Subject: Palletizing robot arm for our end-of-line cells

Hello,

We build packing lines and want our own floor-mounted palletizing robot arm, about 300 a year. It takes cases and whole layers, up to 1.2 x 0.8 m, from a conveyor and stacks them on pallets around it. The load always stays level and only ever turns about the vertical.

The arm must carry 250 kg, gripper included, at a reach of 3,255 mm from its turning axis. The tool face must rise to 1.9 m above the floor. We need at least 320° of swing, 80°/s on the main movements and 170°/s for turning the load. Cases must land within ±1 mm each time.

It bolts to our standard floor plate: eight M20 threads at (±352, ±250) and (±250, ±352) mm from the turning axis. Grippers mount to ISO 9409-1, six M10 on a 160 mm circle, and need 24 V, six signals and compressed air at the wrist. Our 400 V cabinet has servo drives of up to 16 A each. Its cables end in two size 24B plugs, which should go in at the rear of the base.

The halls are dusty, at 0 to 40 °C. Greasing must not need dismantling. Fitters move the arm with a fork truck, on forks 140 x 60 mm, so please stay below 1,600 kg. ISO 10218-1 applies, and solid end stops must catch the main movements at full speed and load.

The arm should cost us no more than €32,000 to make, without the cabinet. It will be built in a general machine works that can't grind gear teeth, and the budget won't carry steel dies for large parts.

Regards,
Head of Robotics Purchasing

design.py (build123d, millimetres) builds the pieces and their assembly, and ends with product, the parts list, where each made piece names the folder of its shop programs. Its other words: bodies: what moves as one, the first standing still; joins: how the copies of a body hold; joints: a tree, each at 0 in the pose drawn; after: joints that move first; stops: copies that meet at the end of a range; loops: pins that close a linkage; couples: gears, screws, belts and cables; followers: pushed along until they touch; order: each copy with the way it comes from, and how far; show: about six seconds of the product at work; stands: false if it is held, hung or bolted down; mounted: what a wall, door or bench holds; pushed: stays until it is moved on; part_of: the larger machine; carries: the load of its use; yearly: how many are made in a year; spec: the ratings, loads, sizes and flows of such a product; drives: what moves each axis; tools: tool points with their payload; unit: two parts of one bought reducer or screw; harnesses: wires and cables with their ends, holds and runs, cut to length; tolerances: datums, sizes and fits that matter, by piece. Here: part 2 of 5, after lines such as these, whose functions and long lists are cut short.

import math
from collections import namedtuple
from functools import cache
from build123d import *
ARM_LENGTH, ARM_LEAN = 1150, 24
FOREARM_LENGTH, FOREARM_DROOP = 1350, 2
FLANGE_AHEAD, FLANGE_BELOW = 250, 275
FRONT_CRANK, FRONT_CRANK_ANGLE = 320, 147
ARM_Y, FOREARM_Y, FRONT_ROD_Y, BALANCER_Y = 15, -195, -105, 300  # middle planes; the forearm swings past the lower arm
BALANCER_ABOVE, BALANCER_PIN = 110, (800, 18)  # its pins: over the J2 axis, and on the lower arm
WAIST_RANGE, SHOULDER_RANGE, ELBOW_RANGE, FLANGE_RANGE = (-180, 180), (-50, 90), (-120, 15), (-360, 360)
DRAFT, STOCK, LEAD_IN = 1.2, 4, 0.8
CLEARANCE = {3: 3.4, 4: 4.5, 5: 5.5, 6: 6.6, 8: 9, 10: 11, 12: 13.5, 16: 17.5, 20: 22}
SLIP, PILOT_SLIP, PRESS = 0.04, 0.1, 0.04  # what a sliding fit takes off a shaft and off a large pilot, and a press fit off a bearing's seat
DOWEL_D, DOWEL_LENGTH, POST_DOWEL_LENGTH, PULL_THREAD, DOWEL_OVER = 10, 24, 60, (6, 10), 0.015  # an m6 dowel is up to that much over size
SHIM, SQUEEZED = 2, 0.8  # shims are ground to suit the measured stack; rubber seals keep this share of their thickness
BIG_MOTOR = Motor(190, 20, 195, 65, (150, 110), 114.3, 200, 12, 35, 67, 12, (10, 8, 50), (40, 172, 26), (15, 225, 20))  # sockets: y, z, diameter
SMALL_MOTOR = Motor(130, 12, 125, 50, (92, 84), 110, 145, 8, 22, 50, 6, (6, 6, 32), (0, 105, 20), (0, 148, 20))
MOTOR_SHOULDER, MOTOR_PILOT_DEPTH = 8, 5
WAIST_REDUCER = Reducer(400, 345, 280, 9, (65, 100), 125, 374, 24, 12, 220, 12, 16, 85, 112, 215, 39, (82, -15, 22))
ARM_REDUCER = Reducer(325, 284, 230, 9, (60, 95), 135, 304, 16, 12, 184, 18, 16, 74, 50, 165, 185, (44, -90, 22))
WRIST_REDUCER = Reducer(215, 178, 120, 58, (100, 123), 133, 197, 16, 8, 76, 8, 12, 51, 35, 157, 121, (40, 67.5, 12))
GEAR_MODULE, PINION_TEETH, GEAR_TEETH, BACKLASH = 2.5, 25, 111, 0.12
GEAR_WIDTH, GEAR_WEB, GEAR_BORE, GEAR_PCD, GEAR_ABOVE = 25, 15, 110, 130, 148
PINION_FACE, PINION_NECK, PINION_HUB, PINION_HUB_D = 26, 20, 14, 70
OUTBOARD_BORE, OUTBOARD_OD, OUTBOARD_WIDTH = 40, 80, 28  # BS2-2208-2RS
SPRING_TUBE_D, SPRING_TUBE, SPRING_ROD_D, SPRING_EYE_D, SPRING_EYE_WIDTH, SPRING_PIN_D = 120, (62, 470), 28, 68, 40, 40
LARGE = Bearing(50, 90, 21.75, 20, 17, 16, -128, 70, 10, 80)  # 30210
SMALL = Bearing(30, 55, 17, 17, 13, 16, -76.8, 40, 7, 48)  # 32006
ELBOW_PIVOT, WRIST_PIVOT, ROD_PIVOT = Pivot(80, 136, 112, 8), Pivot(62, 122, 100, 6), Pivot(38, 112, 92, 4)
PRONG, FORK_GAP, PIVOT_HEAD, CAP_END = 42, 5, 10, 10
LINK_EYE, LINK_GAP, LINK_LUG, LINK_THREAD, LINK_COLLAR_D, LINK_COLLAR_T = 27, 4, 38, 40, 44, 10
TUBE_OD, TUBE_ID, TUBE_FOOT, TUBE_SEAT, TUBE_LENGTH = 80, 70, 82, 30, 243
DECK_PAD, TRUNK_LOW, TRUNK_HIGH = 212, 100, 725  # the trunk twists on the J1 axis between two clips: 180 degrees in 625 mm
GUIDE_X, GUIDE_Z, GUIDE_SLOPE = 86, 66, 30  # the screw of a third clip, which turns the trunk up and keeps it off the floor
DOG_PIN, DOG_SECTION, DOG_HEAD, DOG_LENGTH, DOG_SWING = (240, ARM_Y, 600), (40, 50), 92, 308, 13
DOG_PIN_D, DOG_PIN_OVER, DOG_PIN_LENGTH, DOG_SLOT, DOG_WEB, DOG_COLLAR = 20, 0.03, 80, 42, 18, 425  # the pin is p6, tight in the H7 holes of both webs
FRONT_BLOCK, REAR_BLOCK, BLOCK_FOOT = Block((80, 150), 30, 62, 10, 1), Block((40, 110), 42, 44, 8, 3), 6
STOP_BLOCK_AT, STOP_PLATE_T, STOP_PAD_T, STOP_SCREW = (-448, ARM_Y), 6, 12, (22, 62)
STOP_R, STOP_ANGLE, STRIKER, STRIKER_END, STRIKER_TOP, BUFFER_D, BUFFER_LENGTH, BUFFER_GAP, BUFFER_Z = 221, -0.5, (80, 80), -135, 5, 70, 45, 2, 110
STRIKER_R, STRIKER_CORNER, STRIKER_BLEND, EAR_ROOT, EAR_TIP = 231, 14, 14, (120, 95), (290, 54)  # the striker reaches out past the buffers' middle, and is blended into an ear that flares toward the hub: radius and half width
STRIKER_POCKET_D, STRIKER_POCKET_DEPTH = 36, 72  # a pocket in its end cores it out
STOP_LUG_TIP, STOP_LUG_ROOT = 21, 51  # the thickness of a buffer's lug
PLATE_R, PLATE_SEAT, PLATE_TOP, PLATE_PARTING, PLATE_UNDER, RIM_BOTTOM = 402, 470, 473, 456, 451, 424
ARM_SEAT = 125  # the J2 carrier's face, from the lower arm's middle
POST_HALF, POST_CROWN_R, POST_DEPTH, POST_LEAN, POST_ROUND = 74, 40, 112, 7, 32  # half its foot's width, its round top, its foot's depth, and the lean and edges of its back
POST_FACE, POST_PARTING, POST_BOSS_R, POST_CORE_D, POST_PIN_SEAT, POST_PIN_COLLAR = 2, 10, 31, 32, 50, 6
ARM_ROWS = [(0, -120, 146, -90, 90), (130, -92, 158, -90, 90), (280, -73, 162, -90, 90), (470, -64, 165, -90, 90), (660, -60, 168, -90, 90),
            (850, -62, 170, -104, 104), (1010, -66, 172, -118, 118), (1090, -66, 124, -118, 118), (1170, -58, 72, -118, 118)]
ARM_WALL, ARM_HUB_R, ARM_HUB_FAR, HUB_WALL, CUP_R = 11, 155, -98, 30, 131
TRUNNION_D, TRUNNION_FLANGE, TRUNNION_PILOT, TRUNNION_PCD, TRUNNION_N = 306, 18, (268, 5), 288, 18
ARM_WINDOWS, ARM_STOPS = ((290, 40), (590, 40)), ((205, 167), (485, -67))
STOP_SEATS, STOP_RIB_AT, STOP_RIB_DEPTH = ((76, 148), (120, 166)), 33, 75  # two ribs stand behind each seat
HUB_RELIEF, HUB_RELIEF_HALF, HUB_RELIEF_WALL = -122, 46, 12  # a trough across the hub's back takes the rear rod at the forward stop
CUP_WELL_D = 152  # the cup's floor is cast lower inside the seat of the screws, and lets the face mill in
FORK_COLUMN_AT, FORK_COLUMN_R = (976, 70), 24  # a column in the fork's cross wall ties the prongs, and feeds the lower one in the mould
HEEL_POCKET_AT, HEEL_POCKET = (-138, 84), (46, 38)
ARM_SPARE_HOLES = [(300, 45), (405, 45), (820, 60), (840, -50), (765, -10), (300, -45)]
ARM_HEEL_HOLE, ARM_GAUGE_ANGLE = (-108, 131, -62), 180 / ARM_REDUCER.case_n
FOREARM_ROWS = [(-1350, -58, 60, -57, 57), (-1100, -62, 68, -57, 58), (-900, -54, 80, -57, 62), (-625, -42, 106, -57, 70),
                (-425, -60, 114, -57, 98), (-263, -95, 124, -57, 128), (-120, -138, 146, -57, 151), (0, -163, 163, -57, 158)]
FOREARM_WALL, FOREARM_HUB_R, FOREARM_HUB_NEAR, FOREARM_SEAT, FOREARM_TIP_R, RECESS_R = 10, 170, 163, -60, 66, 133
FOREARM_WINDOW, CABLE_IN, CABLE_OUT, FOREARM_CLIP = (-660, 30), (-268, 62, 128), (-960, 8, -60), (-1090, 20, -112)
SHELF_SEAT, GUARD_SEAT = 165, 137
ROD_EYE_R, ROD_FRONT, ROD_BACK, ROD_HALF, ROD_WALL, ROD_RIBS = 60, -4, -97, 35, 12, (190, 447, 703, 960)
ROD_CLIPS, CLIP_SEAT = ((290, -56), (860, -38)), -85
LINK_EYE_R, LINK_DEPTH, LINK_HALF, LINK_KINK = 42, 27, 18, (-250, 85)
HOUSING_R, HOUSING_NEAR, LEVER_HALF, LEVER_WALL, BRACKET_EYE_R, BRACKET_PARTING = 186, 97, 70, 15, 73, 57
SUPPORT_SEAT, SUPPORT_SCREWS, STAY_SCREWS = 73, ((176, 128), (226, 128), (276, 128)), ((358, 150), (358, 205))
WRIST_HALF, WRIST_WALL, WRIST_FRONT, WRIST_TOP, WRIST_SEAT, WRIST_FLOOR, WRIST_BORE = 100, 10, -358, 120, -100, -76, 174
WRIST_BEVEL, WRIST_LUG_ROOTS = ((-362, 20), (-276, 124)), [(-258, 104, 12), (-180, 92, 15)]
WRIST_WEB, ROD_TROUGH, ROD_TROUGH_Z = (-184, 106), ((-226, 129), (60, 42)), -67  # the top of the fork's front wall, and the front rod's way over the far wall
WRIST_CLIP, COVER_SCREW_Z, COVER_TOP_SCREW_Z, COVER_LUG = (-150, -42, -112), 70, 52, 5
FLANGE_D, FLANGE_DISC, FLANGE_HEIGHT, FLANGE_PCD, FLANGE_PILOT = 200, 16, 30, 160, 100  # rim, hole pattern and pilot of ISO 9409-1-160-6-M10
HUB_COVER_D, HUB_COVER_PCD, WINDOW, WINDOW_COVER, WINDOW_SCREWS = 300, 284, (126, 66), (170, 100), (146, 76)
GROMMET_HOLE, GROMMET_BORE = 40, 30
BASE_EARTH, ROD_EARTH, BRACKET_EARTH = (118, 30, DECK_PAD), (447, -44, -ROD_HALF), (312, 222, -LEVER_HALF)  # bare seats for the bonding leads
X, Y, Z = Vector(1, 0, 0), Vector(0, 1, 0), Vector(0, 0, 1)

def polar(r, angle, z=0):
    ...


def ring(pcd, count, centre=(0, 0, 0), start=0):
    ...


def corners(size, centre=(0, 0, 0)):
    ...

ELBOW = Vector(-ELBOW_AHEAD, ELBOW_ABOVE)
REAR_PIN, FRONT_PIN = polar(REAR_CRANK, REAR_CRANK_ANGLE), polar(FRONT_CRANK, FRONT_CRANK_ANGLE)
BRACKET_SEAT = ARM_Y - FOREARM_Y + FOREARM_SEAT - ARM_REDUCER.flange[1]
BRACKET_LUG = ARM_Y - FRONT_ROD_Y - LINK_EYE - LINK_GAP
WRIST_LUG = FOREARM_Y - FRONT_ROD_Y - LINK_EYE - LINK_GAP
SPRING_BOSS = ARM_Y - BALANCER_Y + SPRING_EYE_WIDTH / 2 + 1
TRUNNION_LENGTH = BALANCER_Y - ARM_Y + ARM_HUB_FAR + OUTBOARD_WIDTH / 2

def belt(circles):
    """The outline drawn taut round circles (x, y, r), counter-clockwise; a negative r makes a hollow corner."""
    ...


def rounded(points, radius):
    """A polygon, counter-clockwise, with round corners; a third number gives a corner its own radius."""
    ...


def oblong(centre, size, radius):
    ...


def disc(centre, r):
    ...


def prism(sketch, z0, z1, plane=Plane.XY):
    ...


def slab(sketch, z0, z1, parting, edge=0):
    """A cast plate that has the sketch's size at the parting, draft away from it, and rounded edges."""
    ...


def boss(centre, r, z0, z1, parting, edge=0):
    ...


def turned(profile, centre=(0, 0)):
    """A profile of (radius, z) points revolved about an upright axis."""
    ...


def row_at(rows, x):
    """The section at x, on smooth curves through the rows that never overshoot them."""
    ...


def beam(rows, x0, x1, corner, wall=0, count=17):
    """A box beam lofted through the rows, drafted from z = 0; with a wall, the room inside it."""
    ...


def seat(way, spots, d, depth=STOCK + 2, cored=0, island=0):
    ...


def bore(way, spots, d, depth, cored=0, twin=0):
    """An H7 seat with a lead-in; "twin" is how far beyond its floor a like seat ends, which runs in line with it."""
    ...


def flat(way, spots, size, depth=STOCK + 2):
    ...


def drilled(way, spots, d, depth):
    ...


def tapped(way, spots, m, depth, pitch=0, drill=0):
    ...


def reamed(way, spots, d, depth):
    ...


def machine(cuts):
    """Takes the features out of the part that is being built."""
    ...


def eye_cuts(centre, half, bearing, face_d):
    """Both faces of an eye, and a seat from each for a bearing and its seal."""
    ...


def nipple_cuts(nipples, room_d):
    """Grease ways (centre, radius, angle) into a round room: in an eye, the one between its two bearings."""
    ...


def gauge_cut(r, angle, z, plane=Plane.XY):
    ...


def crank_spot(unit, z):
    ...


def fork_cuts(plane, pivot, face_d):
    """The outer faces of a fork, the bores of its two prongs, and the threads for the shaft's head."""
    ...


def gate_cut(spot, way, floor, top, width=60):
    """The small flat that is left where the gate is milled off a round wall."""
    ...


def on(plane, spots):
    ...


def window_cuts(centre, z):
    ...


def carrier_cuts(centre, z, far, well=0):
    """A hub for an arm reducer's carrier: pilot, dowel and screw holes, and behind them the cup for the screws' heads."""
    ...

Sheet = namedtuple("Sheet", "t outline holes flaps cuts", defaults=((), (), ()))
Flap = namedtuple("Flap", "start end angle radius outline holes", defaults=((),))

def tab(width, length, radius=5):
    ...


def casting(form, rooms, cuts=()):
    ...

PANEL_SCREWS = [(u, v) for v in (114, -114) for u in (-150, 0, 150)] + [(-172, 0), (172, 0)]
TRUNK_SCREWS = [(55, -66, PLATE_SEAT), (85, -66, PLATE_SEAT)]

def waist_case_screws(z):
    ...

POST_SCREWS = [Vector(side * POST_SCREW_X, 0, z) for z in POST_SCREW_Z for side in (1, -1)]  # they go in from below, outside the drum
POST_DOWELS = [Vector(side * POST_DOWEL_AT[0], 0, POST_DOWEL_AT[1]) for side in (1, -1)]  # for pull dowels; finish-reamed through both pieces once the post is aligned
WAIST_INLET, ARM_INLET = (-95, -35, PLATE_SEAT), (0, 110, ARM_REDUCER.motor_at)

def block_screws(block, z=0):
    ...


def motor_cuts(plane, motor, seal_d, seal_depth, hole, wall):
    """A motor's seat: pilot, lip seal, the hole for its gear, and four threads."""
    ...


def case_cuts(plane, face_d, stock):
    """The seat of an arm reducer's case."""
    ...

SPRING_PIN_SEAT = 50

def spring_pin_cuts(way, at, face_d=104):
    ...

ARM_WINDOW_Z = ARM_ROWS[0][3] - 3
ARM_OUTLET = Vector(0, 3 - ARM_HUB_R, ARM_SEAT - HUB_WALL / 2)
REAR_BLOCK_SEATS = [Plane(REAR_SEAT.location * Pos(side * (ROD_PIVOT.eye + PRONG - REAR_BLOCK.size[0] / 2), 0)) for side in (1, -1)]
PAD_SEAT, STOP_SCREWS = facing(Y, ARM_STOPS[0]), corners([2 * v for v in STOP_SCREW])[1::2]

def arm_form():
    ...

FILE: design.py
@cache
def arm_rooms():
    gap, lining, floor = ELBOW_PIVOT.eye + FORK_GAP, HUB_RELIEF_HALF + HUB_RELIEF_WALL, ARM_SEAT - HUB_WALL
    with BuildPart() as room:
        add(beam(ARM_ROWS, ARM_HUB_R - 5, 810, 8, ARM_WALL, count=12))
        add(turned([(0, -70), (0, SPRING_BOSS + 92), (24, SPRING_BOSS + 92), (37, -124), (53, -96), (54, -70)], BALANCER_PIN))
        add(prism(rounded([(790, -49), (914, -39), (984, 50), (984, 154), (790, 154)], 10), -85, 85))
        add(prism(oblong(Vector(BALANCER_PIN) + (-5, 49), (210, ARM_WALL), 5), -105, 105), mode=Mode.SUBTRACT)  # a web under the balancer's boss
        add(prism(disc(FORK_COLUMN_AT, FORK_COLUMN_R), -105, 105), mode=Mode.SUBTRACT)
        for x, y in ARM_STOPS:
            add([prism(oblong((x + side * STOP_RIB_AT, y), (ARM_WALL, 2 * STOP_RIB_DEPTH), 5), -105, 105) for side in (1, -1)], mode=Mode.SUBTRACT)
        for centre in ARM_WINDOWS:
            add(slab(oblong(centre, WINDOW, 30), ARM_WINDOW_Z - 50, -70, 0))
    with BuildPart() as slot:
        add(slab(rounded([(760, -68), (760, -115), (1260, -115), (1260, 200), (1000, 200), (1000, 42), (921, -51)], 10), -gap, gap, 0, 6))
        add(boss((ARM_LENGTH, 0), LARGE.seal_d / 2 - 3, -160, 160, 0))
    with BuildPart() as cup:
        add(turned([(0, ARM_HUB_FAR - 60), (CUP_R - 2, ARM_HUB_FAR - 60), (CUP_R, ARM_HUB_FAR), (CUP_R + 2, ARM_HUB_FAR + 20), (ARM_HUB_R - 15, ARM_HUB_FAR + 34),
                    (ARM_HUB_R - 15, floor - 16), (CUP_R - 6, floor - STOCK), (CUP_WELL_D / 2 + 3, floor - STOCK), (CUP_WELL_D / 2, floor + 2), (0, floor + 2)]))
        add(slab(oblong((0, HUB_RELIEF + HUB_RELIEF_WALL - 35), (260, 70), 14), -lining, lining, 0, 12), mode=Mode.SUBTRACT)
    trough = slab(oblong((0, HUB_RELIEF - 35), (230, 70), 8), -HUB_RELIEF_HALF, HUB_RELIEF_HALF, 0, 6)
    pocket = slab(oblong(Vector(HEEL_POCKET_AT) - X * 25, (50, HEEL_POCKET[0]), 5), -HEEL_POCKET[1] / 2, HEEL_POCKET[1] / 2, 0, 3)
    return [room.part, slot.part, cup.part, trough, pocket]


ARM_CUTS = [
    seat(Z, (0, 0, ARM_SEAT + 5), 2 * ARM_HUB_R + 6),
    *carrier_cuts((0, 0), ARM_SEAT, ARM_HUB_FAR, CUP_WELL_D),
    bore(-Z, (0, 0, ARM_HUB_FAR + TRUNNION_PILOT[1] + 1), TRUNNION_PILOT[0], TRUNNION_PILOT[1] + 1, cored=2 * CUP_R - 6),
    tapped(-Z, ring(TRUNNION_PCD, TRUNNION_N, (0, 0, ARM_HUB_FAR)), 8, 16),
    *fork_cuts(Plane((ARM_LENGTH, 0, 0)), ELBOW_PIVOT, 166),
    *spring_pin_cuts(-Z, (*BALANCER_PIN, SPRING_BOSS)),
    *[cut for centre in ARM_WINDOWS for cut in window_cuts(centre, ARM_WINDOW_Z)],
    *[flat(way, spot, (length + 14, width + 14)) for spot, way, (length, width) in zip(ARM_STOPS, (Y, -Y), STOP_SEATS)],
    tapped(Y, on(PAD_SEAT, STOP_SCREWS), 8, 26),
    *[tapped(-Y, on(face, block_screws(REAR_BLOCK)), REAR_BLOCK.m, 24) for face in REAR_BLOCK_SEATS],
    tapped(Y, [(x, row_at(ARM_ROWS, x)[2] + 1, z) for x, z in ARM_SPARE_HOLES], 8, 22),  # for the user's cable guides
    tapped(Y, ARM_HEEL_HOLE, 16, 28),  # lifting thread
    drilled(Z, crank_spot(ARM_REDUCER, ARM_SEAT), 8, HUB_WALL / 2),
    seat(-Y, ARM_OUTLET, 20),
    tapped(-Y, ARM_OUTLET, 10, 10, pitch=1, drill=5 - ARM_OUTLET.Y - ARM_REDUCER.crank[0]),
    gauge_cut(ARM_HUB_R - 2, ARM_GAUGE_ANGLE, ARM_SEAT - 10),
]


def make_lower_arm():
    return casting(arm_form(), arm_rooms(), ARM_CUTS)


# ---------------------------------------------------------------- trunnion: carries a second J2 bearing in the balancer's plane, so that its pull doesn't tilt the reducer
TRUNNION_SCREWS = ring(TRUNNION_PCD, TRUNNION_N, (0, 0, TRUNNION_FLANGE))
TRUNNION_PARTING = -STOCK
TRUNNION_NIPPLES = [((0, 0, TRUNNION_LENGTH - OUTBOARD_WIDTH / 2), 55, 180)]  # on the side away from the balancer


@cache
def trunnion_form():
    r, low, high, tip, pilot = TRUNNION_D / 2, -TRUNNION_PILOT[1] - STOCK, TRUNNION_FLANGE + 2, TRUNNION_LENGTH + STOCK, TRUNNION_PILOT[0] / 2
    with BuildPart() as form:
        with BuildSketch(Plane.XZ):
            add(rounded([(0, low), (pilot + 3, low), (pilot + 4, TRUNNION_PARTING, 3), (r, TRUNNION_PARTING), (r - 0.6, high), (128, high, 6), (72, 68, 40), (54, tip, 3), (0, tip)], 0))
        revolve(axis=Axis.Z)
    return form.part


@cache
def trunnion_rooms():
    tip = TRUNNION_LENGTH
    with BuildPart() as room:
        with BuildSketch(Plane.XZ):
            add(rounded([(0, -45), (118, -45), (122, TRUNNION_PARTING), (118, 8, 10), (58, 60, 40), (46, tip - 62, 20), (36, tip - 40, 20), (34, tip + 30), (0, tip + 30)], 0))
        revolve(axis=Axis.Z)
    return [room.part]


TRUNNION_CUTS = [
    seat(-Z, (0, 0, -TRUNNION_PILOT[1]), TRUNNION_PILOT[0] + 10, cored=232),
    seat(-Z, (0, 0, 0), TRUNNION_D + 6, TRUNNION_PILOT[1] + 2, island=TRUNNION_PILOT[0] - PILOT_SLIP),
    seat(Z, TRUNNION_SCREWS, 20, 4),
    drilled(-Z, ring(TRUNNION_PCD, TRUNNION_N), CLEARANCE[8], TRUNNION_FLANGE + 3),
    seat(Z, (0, 0, TRUNNION_LENGTH), 116, cored=66),
    bore(Z, (0, 0, TRUNNION_LENGTH - OUTBOARD_WIDTH), OUTBOARD_OD - PRESS, OUTBOARD_WIDTH, cored=66),
    gate_cut((0, TRUNNION_D / 2), Y, TRUNNION_FLANGE + 3, TRUNNION_PARTING - 1),
    *[seat(polar(1, angle), Vector(centre) + polar(r, angle), 14) for centre, r, angle in TRUNNION_NIPPLES],
    *nipple_cuts(TRUNNION_NIPPLES, OUTBOARD_OD),
]


def make_trunnion():
    return casting(trunnion_form(), trunnion_rooms(), TRUNNION_CUTS)


# ---------------------------------------------------------------- elbow bracket
BRACKET_NIPPLES = [((0, 0), BRACKET_EYE_R - 1, -50)]
BRACKET_OUTLET = ELBOW + Vector(0, 3 - HOUSING_R, BRACKET_SEAT - HUB_WALL / 2)
STOP_ENDS = [(Pos(ELBOW) * Rot(0, 0, STOP_ANGLE - end), side) for end, side in zip(ELBOW_RANGE, (1, -1))]  # the striker at each end of the range
STOP_FACE = STRIKER[1] / 2 + BUFFER_GAP + BUFFER_LENGTH - (ARM_Y - FOREARM_Y - BRACKET_PARTING) * math.tan(math.radians(DRAFT))
STOP_LUG = [(u, STOP_FACE + v) for u, v in ((149, 0), (STOP_R + BUFFER_D / 2 + 2, 0), (STOP_R + BUFFER_D / 2 + 2, STOP_LUG_TIP), (158, STOP_LUG_ROOT), (108, STOP_LUG_ROOT))]
BUFFER_SEATS = [Plane(end * Pos(STOP_R, side * STOP_FACE, BRACKET_PARTING) * Rot(side * (90 - DRAFT), 0, 0) * Pos(0, side * (BUFFER_Z - BRACKET_PARTING))) for end, side in STOP_ENDS]


def lever_outline(inset):
    return belt([(0, 0, 70 - inset), (140, 8, -60 - inset), (REAR_PIN.X, REAR_PIN.Y + 4, 53 - inset), (220, 350, -112 - inset), (-150, 352, 36 - inset),
                 (-215, 112, 36 - inset), (-122, -12, -44 - inset)])


@cache
def bracket_form():
    parting, eye, clevis = BRACKET_PARTING, ELBOW_PIVOT.eye + STOCK, ROD_PIVOT.eye + PRONG + STOCK
    lug = ELBOW + FRONT_PIN
    roots = [ELBOW + polar(HOUSING_R - 30, FRONT_CRANK_ANGLE + turn) for turn in (25, -2)]
    with BuildPart() as pocket:  # the lever is a channel, open on the far side
        add(slab(lever_outline(LEVER_WALL + 2), -LEVER_HALF - 1, LEVER_HALF - LEVER_WALL, -LEVER_HALF - 1, 6))
        add(boss((0, 0), 70, -100, parting, parting), mode=Mode.SUBTRACT)
        add(boss(ELBOW, HOUSING_R - 6, -100, parting, parting), mode=Mode.SUBTRACT)
        add(slab(oblong((470, 170), (260, 300), 10), -100, parting, parting), mode=Mode.SUBTRACT)
    with BuildPart() as form:
        add(slab(lever_outline(0), -LEVER_HALF, LEVER_HALF, parting, 7))
        add(boss(ELBOW, HUB_COVER_D / 2 + 14, -LEVER_HALF - 1, 0, -LEVER_HALF - 1), mode=Mode.SUBTRACT)
        add(pocket.part, mode=Mode.SUBTRACT)
        add(boss(ELBOW, HOUSING_R, -STOCK, HOUSING_NEAR, parting, 12))
        add(boss((0, 0), BRACKET_EYE_R, -eye, eye, parting, 3))
        add(boss(REAR_PIN, ROD_EYE_R, -clevis, clevis, parting, 3))
        add(slab(belt([(roots[0].X, roots[0].Y, 16), (roots[1].X, roots[1].Y, 16), (lug.X, lug.Y, 36)]), BRACKET_LUG - LINK_LUG - 3, BRACKET_LUG + 3, parting, 5))
        for end, side in STOP_ENDS:  # lugs for the J3 buffers
            add(end * slab(rounded([(u, side * v) for u, v in STOP_LUG[::side]], 7), 30, BUFFER_Z + BUFFER_D / 2 - 2, parting, 3))
        add(slab(oblong(SUPPORT_SCREWS[1], (150, 48), 10), LEVER_HALF - 6, SUPPORT_SEAT + STOCK, parting))
        add(slab(oblong((STAY_SCREWS[0][0], 178), (28, 86), 10), -clevis, -LEVER_HALF + 6, parting))
        add(boss(BRACKET_EARTH, 13, -LEVER_HALF - STOCK, parting, parting))
        add(boss(ELBOW, ARM_REDUCER.barrel_d / 2 + 8, BRACKET_SEAT + 5 + STOCK, HOUSING_NEAR + 2, HOUSING_NEAR + 2, 3), mode=Mode.SUBTRACT)
        add(boss(ELBOW, CUP_R, -STOCK - 1, BRACKET_SEAT - HUB_WALL - STOCK, -STOCK - 1, 8), mode=Mode.SUBTRACT)
    return form.part


@cache
def bracket_rooms():
    gap = ROD_PIVOT.eye + FORK_GAP
    with BuildPart() as slot:
        add(slab(rounded([(336, 70), (570, 70), (570, 270), (384, 270), (384, 146)], 8), -gap, gap, 0, 4))
        add(boss(REAR_PIN, LARGE.seal_d / 2 - 3, -120, 120, BRACKET_PARTING))
    return [slot.part, boss((0, 0), LARGE.rib / 2 + 1, -120, 120, BRACKET_PARTING)]


def lug_cuts(centre, z):
    """The lug for a pin of the front rod."""
    at = Vector(centre)
    return [seat(Z, at + Z * z, 2 * LINK_EYE_R + 6), bore(Z, at + Z * (z - LINK_LUG - 1), SMALL.bore, LINK_LUG + 1), seat(-Z, at + Z * (z - LINK_LUG), LINK_COLLAR_D + 2)]


BRACKET_CUTS = [
    seat(Z, ELBOW + Z * (BRACKET_SEAT + 5), ARM_REDUCER.barrel_d + 6),
    *carrier_cuts(ELBOW, BRACKET_SEAT, 0),
    tapped(-Z, ring(HUB_COVER_PCD, 6, ELBOW), 6, 14),
    *eye_cuts((0, 0), ELBOW_PIVOT.eye, LARGE, 152),
    *fork_cuts(Plane(REAR_PIN), ROD_PIVOT, 136),
    *lug_cuts(ELBOW + FRONT_PIN, BRACKET_LUG),
    gate_cut((0, -BRACKET_EYE_R), -Y, BRACKET_PARTING - 15, ELBOW_PIVOT.eye + 1),
    *[tapped(face.z_dir, face.origin, 12, 20, drill=23) for face in BUFFER_SEATS],
    seat(-Z, BRACKET_EARTH, 30),
    drilled(Z, ELBOW + crank_spot(ARM_REDUCER, BRACKET_SEAT), 8, HUB_WALL / 2),
    seat(-Y, BRACKET_OUTLET, 20),
    tapped(-Y, BRACKET_OUTLET, 10, 10, pitch=1, drill=HOUSING_R + 2 - ARM_REDUCER.crank[0]),
    tapped(-Z, BRACKET_EARTH, 6, 14),
    *nipple_cuts(BRACKET_NIPPLES, LARGE.rib),
    gauge_cut(HOUSING_R, 90, BRACKET_PARTING - 12, Plane(ELBOW)),
    flat(Z, (*SUPPORT_SCREWS[1], SUPPORT_SEAT), (164, 62)),
    tapped(Z, [(*p, SUPPORT_SEAT) for p in SUPPORT_SCREWS], 10, 22),
    flat(-Z, (STAY_SCREWS[0][0], 178, CLIP_SEAT + 5), (40, 100)),
    tapped(-Z, [(*p, CLIP_SEAT + 5) for p in STAY_SCREWS], 8, 18),
    tapped(polar(1, 235), ELBOW + polar(HOUSING_R + 1, 235, 30), 16, 26),  # lifting thread
]


def make_elbow_bracket():
    return casting(bracket_form(), bracket_rooms(), BRACKET_CUTS)


# ---------------------------------------------------------------- rear rod
REAR_ROD_NIPPLES = [((0, 0), ROD_EYE_R, -135), ((ARM_LENGTH, 0), ROD_EYE_R, -45)]


@cache
def rear_rod_form():
    eye, web = ROD_PIVOT.eye + STOCK, ROD_WALL / 2
    half = [(0, 0, ROD_EYE_R - 3), (150, ROD_BACK + 60, 60)]
    outline = belt([*half, *[(ARM_LENGTH - x, y, r) for x, y, r in reversed(half)], (ARM_LENGTH - 150, ROD_FRONT + 120, -120), (150, ROD_FRONT + 120, -120)])
    with BuildPart() as form:
        add(slab(outline, -ROD_HALF, ROD_HALF, 0, 4))
        for x0, x1 in zip((90, *ROD_RIBS), (*ROD_RIBS, ARM_LENGTH - 90)):
            bay = oblong(((x0 + x1) / 2, (ROD_FRONT + ROD_BACK) / 2), (x1 - x0 - ROD_WALL, ROD_FRONT - ROD_BACK - 2 * ROD_WALL - 2), 16 if x1 - x0 > 150 else 30)
            add(slab(bay, web, ROD_HALF + 1, ROD_HALF + 1, 6), mode=Mode.SUBTRACT)
            add(slab(bay, -ROD_HALF - 1, -web, -ROD_HALF - 1, 6), mode=Mode.SUBTRACT)
        for x in (0, ARM_LENGTH):
            add(boss((x, 0), ROD_EYE_R, -eye, eye, 0, 3))
        for x, y in ROD_CLIPS:  # posts for the harness
            add(slab(oblong((x, y - 8), (24, 44), 8), CLIP_SEAT - STOCK, 0, 0))
        add(boss(ROD_EARTH, 11, ROD_EARTH[2] - STOCK, 0, 0))
    return form.part


@cache
def rear_rod_rooms():
    return [boss((x, 0), LARGE.rib / 2, -75, 75, 0) for x in (0, ARM_LENGTH)]


REAR_ROD_CUTS = [
    *[cut for x in (0, ARM_LENGTH) for cut in eye_cuts((x, 0), ROD_PIVOT.eye, LARGE, 2 * ROD_EYE_R + 6)],
    seat(-Z, [(x, y - 8, CLIP_SEAT) for x, y in ROD_CLIPS], 56),
    tapped(-Z, [(x, y, CLIP_SEAT) for x, y in ROD_CLIPS], 6, 12),
    seat(-Z, ROD_EARTH, 30),
    tapped(-Z, ROD_EARTH, 6, 14),
    *nipple_cuts(REAR_ROD_NIPPLES, LARGE.rib),
]


def make_rear_rod():
    return casting(rear_rod_form(), rear_rod_rooms(), REAR_ROD_CUTS)


# ---------------------------------------------------------------- front rod: cranked, to pass the J3 reducer when the forearm hangs down
FRONT_ROD_NIPPLES = [((x, 0), LINK_EYE_R, 90) for x in (0, -FOREARM_LENGTH)]


@cache
def front_rod_form():
    ends, eye, flank = [(-FOREARM_LENGTH, 0), (0, 0)], LINK_EYE + 3, LINK_DEPTH - 0.6
    half = [(LINK_DEPTH, 0, 0), (flank, LINK_HALF, 4), (-flank, LINK_HALF, 4)]
    with BuildPart() as form:
        with BuildLine() as path:
            FilletPolyline(ends[0], LINK_KINK, ends[1], radius=200)
        heading = path.line % 0
        sweep(Plane(path.line @ 0, Z.cross(heading), heading) * rounded(half + [(-u, -v, r) for u, v, r in half], 0), path.wire())
        for end in ends:
            add(boss(end, LINK_EYE_R, -eye, eye, 0, 4))
    return form.part


@cache
def front_rod_rooms():
    return [boss((x, 0), SMALL.rib / 2, -55, 55, 0) for x in (0, -FOREARM_LENGTH)]


FRONT_ROD_CUTS = [
    *[cut for x in (0, -FOREARM_LENGTH) for cut in eye_cuts((x, 0), LINK_EYE, SMALL, 2 * LINK_EYE_R + 6)],
    gate_cut((LINK_EYE_R, 0), X, -10, LINK_EYE + 1),
    *nipple_cuts(FRONT_ROD_NIPPLES, SMALL.rib),
]


def make_front_rod():
    return casting(front_rod_form(), front_rod_rooms(), FRONT_ROD_CUTS)


# ---------------------------------------------------------------- forearm
ELBOW_DRIVE = Plane.XY.offset(FOREARM_SEAT - ARM_REDUCER.flange[1])
ELBOW_MOTOR = ELBOW_DRIVE.offset(ARM_REDUCER.motor_at)
FOREARM_NIPPLES = [((-FOREARM_LENGTH, 0), FOREARM_TIP_R, -90)]
SHELF_SCREWS, GUARD_SCREWS = [(-200, 72, SHELF_SEAT), (-150, 72, SHELF_SEAT)], [(-270, -60, GUARD_SEAT), (-270, 0, GUARD_SEAT)]


@cache
def forearm_form():
    tip, far = WRIST_PIVOT.eye + STOCK, FOREARM_SEAT - STOCK
    ear = [(EAR_ROOT[0], -EAR_ROOT[1], 10), (EAR_TIP[0], -EAR_TIP[1]), EAR_TIP, (*EAR_ROOT, 10)]
    with BuildPart() as striker:  # of the J3 stop
        add(slab(rounded(ear, 30), FOREARM_SEAT, STRIKER_TOP, 0, 3))
        add(slab(oblong((STRIKER_R, 0), STRIKER, STRIKER_CORNER), STRIKER_END, 0, 0, 3))
        fillet(striker.edges(Select.NEW), STRIKER_BLEND)
        add(boss((STRIKER_R, 0), STRIKER_POCKET_D / 2, STRIKER_END, STRIKER_END + STRIKER_POCKET_DEPTH, STRIKER_END, 6), mode=Mode.SUBTRACT)
        fillet(striker.faces().sort_by(Axis.Z)[0].inner_wires()[0].edges(), 3)
    with BuildPart() as form:
        add(beam(FOREARM_ROWS, -FOREARM_LENGTH, 0, 12, count=21))
        add(boss((0, 0), FOREARM_HUB_R, far, FOREARM_HUB_NEAR, 0, 7))
        add(boss((-FOREARM_LENGTH, 0), FOREARM_TIP_R, -tip, tip, 0, 3))
        add(Rot(0, 0, STOP_ANGLE) * striker.part)
        add(slab(oblong((-172, 68), (96, 52), 10), 120, SHELF_SEAT + STOCK, 0))
        add(slab(oblong((-268, -30), (40, 92), 10), 110, GUARD_SEAT + STOCK, 0))
        add(boss(CABLE_IN, 30, 110, CABLE_IN[2] + 8, 0))
        add(boss(CABLE_OUT, 30, far, -50, 0))
        add(slab(oblong(FOREARM_WINDOW, (WINDOW_COVER[0] + 6, WINDOW_COVER[1] + 6), 16), far, -50, 0))
        add(slab(oblong((FOREARM_CLIP[0], FOREARM_CLIP[1] - 7), (24, 40), 8), FOREARM_CLIP[2] - STOCK, -50, 0))
    return form.part

@cache
def forearm_rooms():
    floor, inner = ELBOW_MOTOR.origin.Z, FOREARM_HUB_R - 14
    with BuildPart() as room:
        add(beam(FOREARM_ROWS, -FOREARM_LENGTH + 68, 30 - FOREARM_HUB_R, 6, FOREARM_WALL))
        add(prism(disc((0, 0), FOREARM_HUB_R), FOREARM_SEAT, FOREARM_HUB_NEAR), mode=Mode.SUBTRACT)
        add(slab(oblong(FOREARM_WINDOW, WINDOW, 30), FOREARM_SEAT - 50, -40, 0))
        add(boss(CABLE_IN, 16, 90, CABLE_IN[2] + 50, 0))
        add(boss(CABLE_OUT, 16, FOREARM_SEAT - 45, -40, 0))
    recess = turned([(0, floor + STOCK), (118, floor + STOCK), (124, floor - STOCK), (inner - 8, floor - STOCK), (inner, floor + 4), (inner - 2, FOREARM_HUB_NEAR - 20),
                     (RECESS_R, FOREARM_HUB_NEAR - 11), (RECESS_R, FOREARM_HUB_NEAR - 2), (RECESS_R - 2, FOREARM_HUB_NEAR + 50), (0, FOREARM_HUB_NEAR + 50)])
    gear_room = boss((0, 0), ARM_REDUCER.barrel_d / 2 - 5, FOREARM_SEAT - 45, ELBOW_DRIVE.origin.Z + ARM_REDUCER.length + 1, 0)
    return [room.part, recess, gear_room, boss((-FOREARM_LENGTH, 0), LARGE.rib / 2, -100, 100, 0)]


FOREARM_CUTS = [
    *case_cuts(ELBOW_DRIVE, 2 * FOREARM_HUB_R + 4, STOCK + 2),
    tapped(-Z, ring(ARM_REDUCER.case_pcd, ARM_REDUCER.case_n, (0, 0, FOREARM_SEAT)), 12, 29),
    *nipple_cuts(FOREARM_NIPPLES, LARGE.rib),
    gauge_cut(FOREARM_HUB_R, 90, -8),
    *window_cuts(FOREARM_WINDOW, FOREARM_SEAT),
    seat(-Z, CABLE_OUT, 66, cored=28),
    seat(-Z, Vector(CABLE_OUT) + Z * 15, GROMMET_HOLE, 15, cored=28),
    seat(-Z, Vector(FOREARM_CLIP) - Y * 7, 52),
    tapped(-Z, FOREARM_CLIP, 6, 12),
    *eye_cuts((-FOREARM_LENGTH, 0), WRIST_PIVOT.eye, LARGE, 138),
    gate_cut((-FOREARM_LENGTH - FOREARM_TIP_R, 0), -X, -15, WRIST_PIVOT.eye + 1),
    seat(Z, ELBOW_MOTOR.origin, 200),
    seat(Z, ELBOW_MOTOR.origin, 246, cored=196),
    *motor_cuts(ELBOW_MOTOR, BIG_MOTOR, 72, 20, 56, 31),
    tapped(Z, on(ELBOW_DRIVE, ARM_INLET), 10, 10, pitch=1, drill=31),
    flat(Z, (-172, 68, SHELF_SEAT), (110, 66)),
    flat(Z, (-268, -30, GUARD_SEAT), (50, 104)),
    tapped(Z, SHELF_SCREWS + GUARD_SCREWS, 6, 14, drill=24),
    seat(Z, CABLE_IN, 52, 10, cored=28),
    seat(Z, Vector(CABLE_IN) - Z * 18, GROMMET_HOLE, 18, cored=28),
]


def make_forearm():
    return casting(forearm_form(), forearm_rooms(), FOREARM_CUTS)


# ---------------------------------------------------------------- wrist housing
WRIST_DRIVE = Plane((-FLANGE_AHEAD, FLANGE_HEIGHT - FLANGE_BELOW, 0), X, Y)
COVER_SCREWS = ([(WRIST_FRONT, y, side * COVER_SCREW_Z) for y in (WRIST_SEAT + 12, COVER_LUG) for side in (1, -1)], [(WRIST_WEB[0] - 11, WRIST_TOP, side * COVER_TOP_SCREW_Z) for side in (1, -1)])


def wrist_outline():
    low, front = WRIST_SEAT - STOCK, WRIST_FRONT - STOCK
    return rounded([(front, low, 8), (-140, low, 8), (-128, -124, 12), (68, -48, 64), (68, 41, 64), (-140, WRIST_TOP + STOCK, 60), (*WRIST_BEVEL[1], 10), (*WRIST_BEVEL[0], 10)], 0)


@cache
def wrist_form():
    fork = WRIST_PIVOT.eye + PRONG + STOCK
    with BuildPart() as form:
        add(slab(wrist_outline(), -WRIST_HALF, WRIST_HALF, 0, 4))
        add(boss((0, 0), 63, -fork, fork, 0, 2))
        add(slab(rounded([*ROD_TROUGH, *[(x, WRIST_TOP + 30) for x, _ in reversed(ROD_TROUGH)]], 0), -fork - 1, ROD_TROUGH_Z, -fork - 1), mode=Mode.SUBTRACT)
        add(Plane((-FLANGE_AHEAD, 0, 0), X, Y) * turned([(0, WRIST_SEAT - 8), (107, WRIST_SEAT - 3), (108, WRIST_FLOOR), (0, WRIST_FLOOR + 24)]))
        add(slab(belt([*WRIST_LUG_ROOTS, (FRONT_PIN.X, FRONT_PIN.Y, 36)]), WRIST_LUG - LINK_LUG - 3, WRIST_LUG + 3, 0, 5))
        add(slab(belt([*[(x, y, r + 1) for x, y, r in WRIST_LUG_ROOTS], (-208, 106, 12), (-261, 110, 10)]), WRIST_LUG - 2, -WRIST_HALF + 6, 0))
        add(slab(oblong((WRIST_CLIP[0], WRIST_CLIP[1] - 7), (24, 40), 8), WRIST_CLIP[2] - STOCK, -WRIST_HALF + 4, 0))
    return form.part


@cache
def wrist_rooms():
    inner, gap, (x, y) = WRIST_HALF - WRIST_WALL, WRIST_PIVOT.eye + FORK_GAP, WRIST_WEB
    with BuildPart() as motor_room:
        add(slab(rounded([(-410, WRIST_FLOOR), (-62, WRIST_FLOOR), (x + 3, y - 22), (x - 23, y - 8), (x - 23, 180), (-410, 180)], 6), -inner, inner, 0, 3))
        add(slab(oblong((-238, 37), (96, 86), 20), -WRIST_HALF - 14, -inner + 10, 0))
        for side in (1, -1):  # lugs for the cover's screws
            add(prism(oblong((COVER_LUG, side * (COVER_SCREW_Z + 12)), (20, 44), 8), WRIST_FRONT - 2, WRIST_FRONT + 20, Plane.YZ), mode=Mode.SUBTRACT)
    with BuildPart() as fork:  # its front wall lies clear of the forearm at the lower J3 stop
        add(slab(rounded([(-46, -80), (-46, -160), (120, -160), (120, 180), (x, 180), (x, y)], 6), -inner, inner, 0, 3))
        for side in (1, -1):
            add(turned([(0, side * gap), (58, side * gap), (61, side * (inner + 1)), (0, side * (inner + 1))]), mode=Mode.SUBTRACT)
        add(boss((0, 0), LARGE.seal_d / 2 - 3, -140, 140, 0))
    return [motor_room.part, fork.part]


WRIST_CASE_SCREWS = on(WRIST_DRIVE, ring(WRIST_REDUCER.case_pcd, WRIST_REDUCER.case_n, (0, 0, WRIST_SEAT - WRIST_DRIVE.origin.Y)))
WRIST_CUTS = [
    *fork_cuts(Plane.XY, WRIST_PIVOT, 132),
    *lug_cuts(FRONT_PIN, WRIST_LUG),
    seat(-Z, Vector(WRIST_CLIP) - Y * 7, 52),
    tapped(-Z, WRIST_CLIP, 6, 12),
    seat(-Y, (-FLANGE_AHEAD, WRIST_SEAT, 0), WRIST_REDUCER.flange_d + 5, 14),
    bore(-Y, (-FLANGE_AHEAD, WRIST_FLOOR + 4, 0), WRIST_BORE, WRIST_FLOOR + 4 - WRIST_SEAT),
    tapped(-Y, WRIST_CASE_SCREWS, 8, 18, drill=20),
    flat(-X, (WRIST_FRONT, -40, 0), (160, 220)),
    tapped(-X, COVER_SCREWS[0], 6, 12),
    flat(Y, (-200, WRIST_TOP, 6), (170, 200)),
    tapped(Y, COVER_SCREWS[1], 6, 12),
]


def make_wrist_housing():
    return casting(wrist_form(), wrist_rooms(), WRIST_CUTS)


# ================================================================ turned pieces: profiles of (radius, z), outside from the bottom up, then inside from the top down
Turned = namedtuple("Turned", "outside inside cuts", defaults=((), ()))


def steps(z, *lands, chamfer=LEAD_IN, inside=False):
    """A stepped profile from z upward, land by land (diameter, length), with a chamfer on each edge that stands out."""
    side, profile = -1 if inside else 1, []
    sizes = [None, *[d for d, _ in lands], None]
    for (d, length), below, above in zip(lands, sizes, sizes[2:]):
        r, stands_out = d / 2, lambda other: d and chamfer and (other is None or not inside and other < d)
        profile += [(r - side * chamfer, z), (r, z + chamfer)] if stands_out(below) else [(r, z)]
        z += length
        profile += [(r, z - chamfer), (r - side * chamfer, z)] if stands_out(above) else [(r, z)]
    return profile[::side]


def lathe_piece(piece):
    with BuildPart() as part:
        with BuildSketch(Plane.XZ):
            inside = list(piece.inside) or [(0, piece.outside[-1][1]), (0, piece.outside[0][1])]
            Polygon(*piece.outside, *inside, align=None)
        revolve(axis=Axis.Z)
        machine(piece.cuts)
    return part.part


SLEEVE = PRONG + LARGE.seal_width + 1  # from a fork's outer face to the bearing


def pivot_shaft(pivot):
    """z = 0 is the underside of the head. The cap's screw draws the cap tight against a shim on the journal's end."""
    length = 2 * (pivot.eye + PRONG) - CAP_END - SHIM
    return Turned(steps(-length, (LARGE.bore - 0.01, length - SLEEVE), (LARGE.seal_d - SLIP, SLEEVE), (pivot.head_d, PIVOT_HEAD)), (),
                  [tapped(-Z, (0, 0, -length), 12, 28), drilled(Z, ring(pivot.pcd, pivot.screws, (0, 0, PIVOT_HEAD), 15), CLEARANCE[8], PIVOT_HEAD + 1)])


def preload_ring(stock=0):
    length, edge = LINK_CONE_GAP + 2 * stock, 0.3 + stock
    return Turned(steps(-stock, (SMALL.bore + 8, length), chamfer=edge), steps(-stock, (SMALL.bore + 0.1, length), inside=True, chamfer=edge))


COUNTERSINK_D, COUNTERSINK_DEPTH = 27.1, 6.8  # ISO 10642 M12
PIVOT_CAP = Turned(steps(-SLEEVE, (LARGE.seal_d - SLIP, SLEEVE)),
                   [(COUNTERSINK_D / 2, 0), (CLEARANCE[12] / 2, -COUNTERSINK_DEPTH), (CLEARANCE[12] / 2, -CAP_END),
                    *steps(-SLEEVE, (LARGE.bore + 0.03, SLEEVE - CAP_END), (0, 0), inside=True)[2:]])
LINK_SPACER_LENGTH = SMALL.seal_width + 1 + LINK_GAP
LINK_JOURNAL = 2 * (LINK_EYE - SMALL.seal_width - 1) + LINK_SPACER_LENGTH + LINK_LUG - 2
LINK_PIN = Turned(steps(-LINK_JOURNAL - LINK_THREAD, (20, LINK_THREAD - 5), (16.4, 5), (SMALL.bore - 0.02, LINK_JOURNAL), (SMALL.seal_d, SMALL.seal_width + 1)), (),
                  [drilled(Z, ring(24, 2, (0, 0, SMALL.seal_width + 1)), 5, 5)])  # two holes for a pin spanner
LINK_SPACER = Turned(steps(0, (SMALL.seal_d, LINK_SPACER_LENGTH)), steps(0, (SMALL.bore + 0.1, LINK_SPACER_LENGTH), inside=True))
LINK_COLLAR = Turned(steps(0, (LINK_COLLAR_D, LINK_COLLAR_T)), steps(0, (20.5, LINK_COLLAR_T), inside=True, chamfer=0))
LINK_CONE_GAP = 2 * (LINK_EYE - SMALL.seal_width - 1 - SMALL.width)
SPRING_PIN_LENGTH = SPRING_PIN_SEAT + SPRING_EYE_WIDTH + 2
SPRING_PIN = Turned(steps(-SPRING_PIN_SEAT, (SPRING_PIN_D - SLIP, SPRING_PIN_LENGTH), (54, 8)),
                    steps(-SPRING_PIN_SEAT, (CLEARANCE[12], SPRING_PIN_LENGTH + 8), inside=True, chamfer=0))
POST_PIN = Turned(steps(1 - POST_PIN_SEAT, (OUTBOARD_BORE + 0.05, POST_PIN_SEAT - 1), (50, POST_PIN_COLLAR), (OUTBOARD_BORE - 0.02, OUTBOARD_WIDTH + 4)))
CABLE_TUBE = Turned(steps(0, (TUBE_FOOT + 0.08, TUBE_SEAT), (TUBE_OD, TUBE_LENGTH - TUBE_SEAT), chamfer=0.4), steps(0, (TUBE_ID, TUBE_LENGTH), inside=True, chamfer=2))
PINION_LENGTH = PINION_FACE + PINION_NECK + PINION_HUB
PINION_BLANK = Turned(steps(0, (GEAR_MODULE * (PINION_TEETH + 2), PINION_FACE), (54, PINION_NECK), (PINION_HUB_D, PINION_HUB)), steps(0, (BIG_MOTOR.shaft, PINION_LENGTH), inside=True))
KEYWAY_TOP = BIG_MOTOR.shaft / 2 + 3.3  # DIN 6885
PINION_WASHER = Turned(steps(0, (48, 5)), steps(0, (CLEARANCE[12], 5), inside=True, chamfer=0))
GEAR_BLANK = Turned(steps(0, (GEAR_MODULE * (GEAR_TEETH + 2), GEAR_WIDTH)), steps(0, (GEAR_BORE, GEAR_WEB), (240, GEAR_WIDTH - GEAR_WEB), inside=True),
                    [drilled(-Z, ring(GEAR_PCD, 6), CLEARANCE[8], GEAR_WEB + 1)])
ADAPTER_FLANGE = WRIST_SEAT - WRIST_DRIVE.origin.Y - WRIST_REDUCER.flange[1]
ADAPTER_HEIGHT = WRIST_REDUCER.motor_at - WRIST_REDUCER.flange[1]
WRIST_NIPPLES = [((0, 0, 11.5), WRIST_REDUCER.flange_d / 2, 11.5 * 360 / WRIST_REDUCER.case_n)]  # in the rim, between two screws; it feeds the gap over the reducer's end
FLANGE_GAUGE_ANGLE = 2.5 * 360 / WRIST_REDUCER.case_n
WRIST_ADAPTER = Turned(steps(0, (WRIST_REDUCER.flange_d, ADAPTER_FLANGE), (WRIST_BORE - 0.06, ADAPTER_HEIGHT - ADAPTER_FLANGE)),
                       steps(0, (WRIST_REDUCER.barrel_d, 12.5), (40, 5.5), (52, 11), (SMALL_MOTOR.pilot, MOTOR_PILOT_DEPTH), inside=True),
                       [drilled(-Z, ring(WRIST_REDUCER.case_pcd, WRIST_REDUCER.case_n), CLEARANCE[8], ADAPTER_FLANGE + 1),
                        tapped(Z, ring(SMALL_MOTOR.pcd, 4, (0, 0, ADAPTER_HEIGHT), 45), 8, 16, drill=19), *nipple_cuts(WRIST_NIPPLES, WRIST_REDUCER.barrel_d),
                        gauge_cut(WRIST_REDUCER.flange_d / 2, FLANGE_GAUGE_ANGLE, ADAPTER_FLANGE / 2)])
FLANGE_SPIGOT, FLANGE_SCREW_SEAT = (50, 4), 19
TOOL_FLANGE = Turned(steps(0, (FLANGE_D, FLANGE_DISC), (WRIST_REDUCER.hub_d + 2, FLANGE_HEIGHT - FLANGE_DISC), (FLANGE_SPIGOT[0] - SLIP, FLANGE_SPIGOT[1])),
                     steps(0, (FLANGE_PILOT, 6), (0, FLANGE_HEIGHT + FLANGE_SPIGOT[1] - 6), inside=True),
                     [tapped(-Z, ring(FLANGE_PCD, 6, start=30), 10, FLANGE_DISC + 3, drill=FLANGE_DISC + 4), reamed(-Z, (FLANGE_PCD / 2, 0, 0), 10, FLANGE_DISC + 1),
                      seat(-Z, ring(WRIST_REDUCER.hub_pcd, WRIST_REDUCER.hub_n, (0, 0, FLANGE_SCREW_SEAT)), 20, FLANGE_SCREW_SEAT - 6),
                      drilled(-Z, ring(WRIST_REDUCER.hub_pcd, WRIST_REDUCER.hub_n, (0, 0, FLANGE_SCREW_SEAT)), CLEARANCE[12], FLANGE_HEIGHT - FLANGE_SCREW_SEAT + 1),
                      reamed(Z, polar(WRIST_REDUCER.dowel_r, 180 / WRIST_REDUCER.hub_n, FLANGE_HEIGHT), DOWEL_D, DOWEL_LENGTH / 2),
                      gauge_cut(FLANGE_D / 2, FLANGE_GAUGE_ANGLE, FLANGE_DISC / 2)])


def make_elbow_shaft():
    return lathe_piece(pivot_shaft(ELBOW_PIVOT))


def make_wrist_shaft():
    return lathe_piece(pivot_shaft(WRIST_PIVOT))


def make_rear_rod_pin():
    return lathe_piece(pivot_shaft(ROD_PIVOT))


def make_pivot_cap():
    return lathe_piece(PIVOT_CAP)


def make_front_rod_pin():
    return lathe_piece(LINK_PIN)


def make_front_rod_spacer():
    return lathe_piece(LINK_SPACER)


def make_front_rod_collar():  # carries the nut across the lug's bore
    return lathe_piece(LINK_COLLAR)


def make_balancer_pin():
    return lathe_piece(SPRING_PIN)


def make_post_pin():
    return lathe_piece(POST_PIN)


def make_preload_ring():  # between the cones of a front rod eye: ground to set their preload, it carries the nut's pull past the rollers
    return lathe_piece(preload_ring())


def make_cable_tube():
    return lathe_piece(CABLE_TUBE)


def make_pinion_washer():
    return lathe_piece(PINION_WASHER)


def make_wrist_adapter():
    return lathe_piece(WRIST_ADAPTER)


def make_tool_flange():
    return lathe_piece(TOOL_FLANGE)


def tooth_gaps(teeth):
    """The gaps of a 20 degree involute gear that has a tooth on +X."""
    pitch_r, pressure = GEAR_MODULE * teeth / 2, math.radians(20)
    base_r, root_r, tip_r = pitch_r * math.cos(pressure), pitch_r - 1.25 * GEAR_MODULE, pitch_r + 1.1 * GEAR_MODULE

    def flank(r, side):
        roll = math.acos(min(base_r / r, 1))
        half = (math.pi * GEAR_MODULE / 2 + BACKLASH) / (2 * pitch_r) + math.tan(roll) - roll - math.tan(pressure) + pressure
        return polar(r, side * math.degrees(half))

    radii = [root_r + (tip_r - root_r) * k / 6 for k in range(7)]
    with BuildSketch() as gap:
        with BuildLine():
            for side in (1, -1):
                Spline(*[flank(r, side) for r in radii])
            for r in (root_r, tip_r):
                Line(flank(r, 1), flank(r, -1))
        make_face()
    return [Rot(0, 0, (k + 0.5) * 360 / teeth) * gap.sketch.face() for k in range(teeth)]


# The shop grinds no tooth flanks, so both gears run as hobbed and hardened, with backlash for it
def make_waist_pinion():
    with BuildPart() as pinion:
        add(lathe_piece(PINION_BLANK))
        extrude(tooth_gaps(PINION_TEETH), amount=PINION_FACE, dir=Z, mode=Mode.SUBTRACT)
        Box(KEYWAY_TOP, BIG_MOTOR.key[0], PINION_LENGTH, align=(Align.MIN, Align.CENTER, Align.MIN), mode=Mode.SUBTRACT)
    return pinion.part


def make_centre_gear():
    with BuildPart() as gear:
        add(lathe_piece(GEAR_BLANK))
        extrude(tooth_gaps(GEAR_TEETH), amount=GEAR_WIDTH, dir=Z, mode=Mode.SUBTRACT)
    return gear.part


# ================================================================ sawn from flat bar
DOG_CUTS = [drilled(X, (DOG_SECTION[0] / 2, 0, 0), DOG_PIN_D + 0.5, DOG_SECTION[0] + 1)]


def make_stop_dog():  # its pin lies along x
    with BuildPart() as dog:
        with BuildSketch(Plane.XY.offset(-DOG_LENGTH)):
            Rectangle(*DOG_SECTION)
        extrude(amount=DOG_LENGTH + DOG_HEAD)
        machine(DOG_CUTS)
    return dog.part


# ================================================================ sheet pieces
def screw_holes(spots, m):
    return [(*tuple(p)[:2], CLEARANCE[m]) for p in spots]


def clip_reach(d):
    """A P-clip for a bundle of d: from the bundle's axis to the screw, and to the face that it stands on."""
    return d / 2 + 9, d / 2 + 3


CLIP_SIZES = CONDUIT_D, TRUNK_D, RISER_D, BRANCH_D = 38, 38, 28, 20
SOCKET_AT, SOCKET_SIZE, SOCKET_SCREWS, SOCKET_WINDOW = (-115, -50), (43, 140), (32, 130), (35, 112)  # size 24B bulkhead housings
BOARD_SIZE, BOARD_SCREWS, BOARD_AT, BOARD_STANDOFF, BOARD_T = (110, 80), (100, 70), (90, 45), 15, 1.6
AIR_INLET, GREASE_OUTLET, EARTH_STUD, PANEL_T = (70, -55), (125, -55), (0, -75), 4
NUT_M6, EARTH_RING = 5.2, 0.8  # heights; the earth lead's ring lies between two nuts
CELL_AT, CELL_HOLDER_D, CELL_DEPTH, CELL_SIZE = Vector(0, 55), 22, 57, (14.3, 50.3)  # IEC R6
CELL_SCREWS = [Y * side * 18 for side in (1, -1)]
CONNECTOR_PLATE = Sheet(PANEL_T, oblong((0, 0), (362, 248), 10),
                        [*screw_holes(PANEL_SCREWS + [EARTH_STUD], 6), (*AIR_INLET, 16.2), (*GREASE_OUTLET, 16.2), (CELL_AT.X, CELL_AT.Y, CELL_HOLDER_D + 0.5),
                         *screw_holes(corners(BOARD_SCREWS, BOARD_AT) + [CELL_AT + p for p in CELL_SCREWS], 4),
                         *[hole for u in SOCKET_AT for hole in [(u, 0, *SOCKET_WINDOW), *screw_holes(corners(SOCKET_SCREWS, (u, 0)), 4)]]])
GUARD_LENGTH, GUARD_HALF, GUARD_DROP, GUARD_HOLES = 146, 182, 82, 13
CONNECTOR_GUARD = Sheet(4, rounded([(0, -GUARD_HALF), (GUARD_LENGTH, -GUARD_HALF), (GUARD_LENGTH, GUARD_HALF), (0, GUARD_HALF), (0, 170), (-4, 170), (-4, -170), (0, -170)], 0), (), [
    Flap((0, -GUARD_HALF), (GUARD_LENGTH, -GUARD_HALF), -90, 4, rounded([(0, 0, 0), (GUARD_LENGTH, 0, 0), (GUARD_LENGTH, 14), (16, GUARD_DROP), (0, GUARD_DROP)], 5)),
    Flap((GUARD_LENGTH, GUARD_HALF), (0, GUARD_HALF), -90, 4, rounded([(0, 0, 0), (GUARD_LENGTH, 0, 0), (GUARD_LENGTH, GUARD_DROP), (GUARD_LENGTH - 16, GUARD_DROP), (0, 14)], 5)),
    Flap((-4, 170), (-4, -170), -90, 4, tab(340, GUARD_HOLES + 11), screw_holes([(170 + u, GUARD_HOLES) for u, _ in PANEL_SCREWS[:3]], 6))])
HUB_COVER = Sheet(2, disc((0, 0), HUB_COVER_D / 2), screw_holes(ring(HUB_COVER_PCD, 6), 6))
ACCESS_COVER = Sheet(2, oblong((0, 0), WINDOW_COVER, 13), screw_holes(corners(WINDOW_SCREWS), 6))
ACCESS_GASKET = Sheet(1, ACCESS_COVER.outline, [*ACCESS_COVER.holes, (0, 0, *WINDOW)])
PIVOT_SHIM = Sheet(SHIM, disc((0, 0), LARGE.bore / 2 - 0.2), screw_holes([(0, 0)], 12))
WAIST_SHIM = Sheet(SHIM, disc((0, 0), WAIST_REDUCER.flange_d / 2), [(0, 0, WAIST_REDUCER.barrel_d + 0.4), *screw_holes(waist_case_screws(0), 12)])
POST_SHIM = Sheet(SHIM, rounded([(2 - POST_HALF, POST_FACE, 5), (POST_HALF - 2, POST_FACE, 5), (POST_HALF - 2, POST_DEPTH), (2 - POST_HALF, POST_DEPTH)], POST_ROUND),
                  [*screw_holes([(p.X, p.Z) for p in POST_SCREWS], 16), *screw_holes([(p.X, p.Z) for p in POST_DOWELS], DOWEL_D)])
STOP_PLATE = Sheet(STOP_PLATE_T, oblong((0, 0), (70, 146), 6), screw_holes(STOP_SCREWS, 8))
STOP_PAD = Sheet(STOP_PAD_T, oblong((0, 0), (66, 106), 6))
ANGLE_T, ANGLE_BEND = 6, 16  # the angles that hold the harness: thickness, and outer radius
BRACKET_FOOT = -TRUNK_SCREWS[0][1] - clip_reach(TRUNK_D)[1] - ANGLE_BEND


def harness_bracket(height, guide=None):
    """An angle that stands clear of the twisting trunk, and reaches in to its P-clip at that height over its foot; a tail goes on to the guide clip."""
    x0, x1 = TRUNK_SCREWS[0][0] - 13, TRUNK_SCREWS[1][0] + 13
    clip = x1 - clip_reach(TRUNK_D)[0]
    holes, tail = [(clip, height - ANGLE_BEND)], [(30, height - 4), (0, height - 56)]
    if guide:
        holes, tail = [*holes, (x1 - GUIDE_X, guide - ANGLE_BEND)], [(45, height - 4), (24, guide - 4), (0, guide - 4)]
    post = rounded([(0, 0, 0), (x1 - x0, 0, 0), (x1 - x0, height - 56), (clip + 11, height - 28), (clip + 11, height - 4), *tail], 5)
    return Sheet(ANGLE_T, rounded([(x0, -BRACKET_FOOT - 11, 6), (x1, -BRACKET_FOOT - 11, 6), (x1, 0), (x0, 0)], 0), screw_holes([(x, -BRACKET_FOOT) for x, _, _ in TRUNK_SCREWS], 6),
                 [Flap((x1, 0), (x0, 0), 90, ANGLE_BEND - ANGLE_T, post, screw_holes(holes, 6))])


BASE_BRACKET, TURRET_BRACKET = harness_bracket(DECK_PAD - TRUNK_LOW, DECK_PAD - GUIDE_Z), harness_bracket(TRUNK_HIGH - PLATE_SEAT)
STAY_CLIP, STAY_CLIP_ANGLE = (388, 300), 110
CABLE_STAY = Sheet(10, belt([(*STAY_SCREWS[0], 15), (STAY_CLIP[0] + 22, STAY_CLIP[1] + 8, 16), (*STAY_CLIP, 16), (*STAY_SCREWS[1], 15)]), screw_holes(STAY_SCREWS, 8),
                   cuts=[tapped(-Z, STAY_CLIP, 6, 12)])
SUPPORT_T, SUPPORT_X, SUPPORT_TOP, SUPPORT_BEND, SUPPORT_TRAY = 10, (302, 366), 372, 46, 340
SUPPORT_CLIPS = [Vector(SUPPORT_X[1] - 10, SUPPORT_TOP + SUPPORT_BEND + SUPPORT_T, SUPPORT_T + SUPPORT_BEND + along) for along in (40, 305)]
CABLE_SUPPORT = Sheet(SUPPORT_T, rounded([(152, 104, 20), (SUPPORT_X[1], 104, 50), (SUPPORT_X[1], SUPPORT_TOP), (SUPPORT_X[0], SUPPORT_TOP), (SUPPORT_X[0], 152, 16), (152, 152, 20)], 0),
                      screw_holes(SUPPORT_SCREWS, 10),
                      [Flap((SUPPORT_X[1], SUPPORT_TOP), (SUPPORT_X[0], SUPPORT_TOP), 90, SUPPORT_BEND, tab(SUPPORT_X[1] - SUPPORT_X[0], SUPPORT_TRAY, 14))],
                      [tapped(Y, SUPPORT_CLIPS, 6, SUPPORT_T + 2)])
SHELF_TOP, SHELF_ROOT, SHELF_CLIP = 44, SHELF_SEAT + ANGLE_BEND, (-100, 338)  # the shelf's x is the forearm's, its y the forearm's z
CABLE_SHELF = Sheet(ANGLE_T, rounded([(-216, SHELF_ROOT, 0), (-134, SHELF_ROOT, 0), (-134, 220), (-80, 280), (-80, 352), (-130, 352), (-216, 246)], 10),
                    screw_holes([SHELF_CLIP], 6),
                    [Flap((-216, SHELF_ROOT), (-134, SHELF_ROOT), -90, ANGLE_BEND - ANGLE_T, tab(82, 34),
                          screw_holes([(x + 216, y - SHELF_TOP - ANGLE_BEND + ANGLE_T) for x, y, _ in SHELF_SCREWS], 6))])
PLUG_GUARD_X, PLUG_GUARD_Y, PLUG_GUARD_Z, PLUG_GUARD_LENGTH = -252, (-102, 18), (GUARD_SEAT + 8, 170, 254), 136  # its x is the forearm's y, its y the forearm's z
BLANK_AT, BLANK_SIZE, BLANK_WINDOW, BLANK_SCREWS = Vector(-54, 221), (88, 52), (44, 32), [X * side * 32 for side in (1, -1)]
BLANKING_PLATE = Sheet(2, oblong((0, 0), BLANK_SIZE, 4), screw_holes(BLANK_SCREWS, 4))
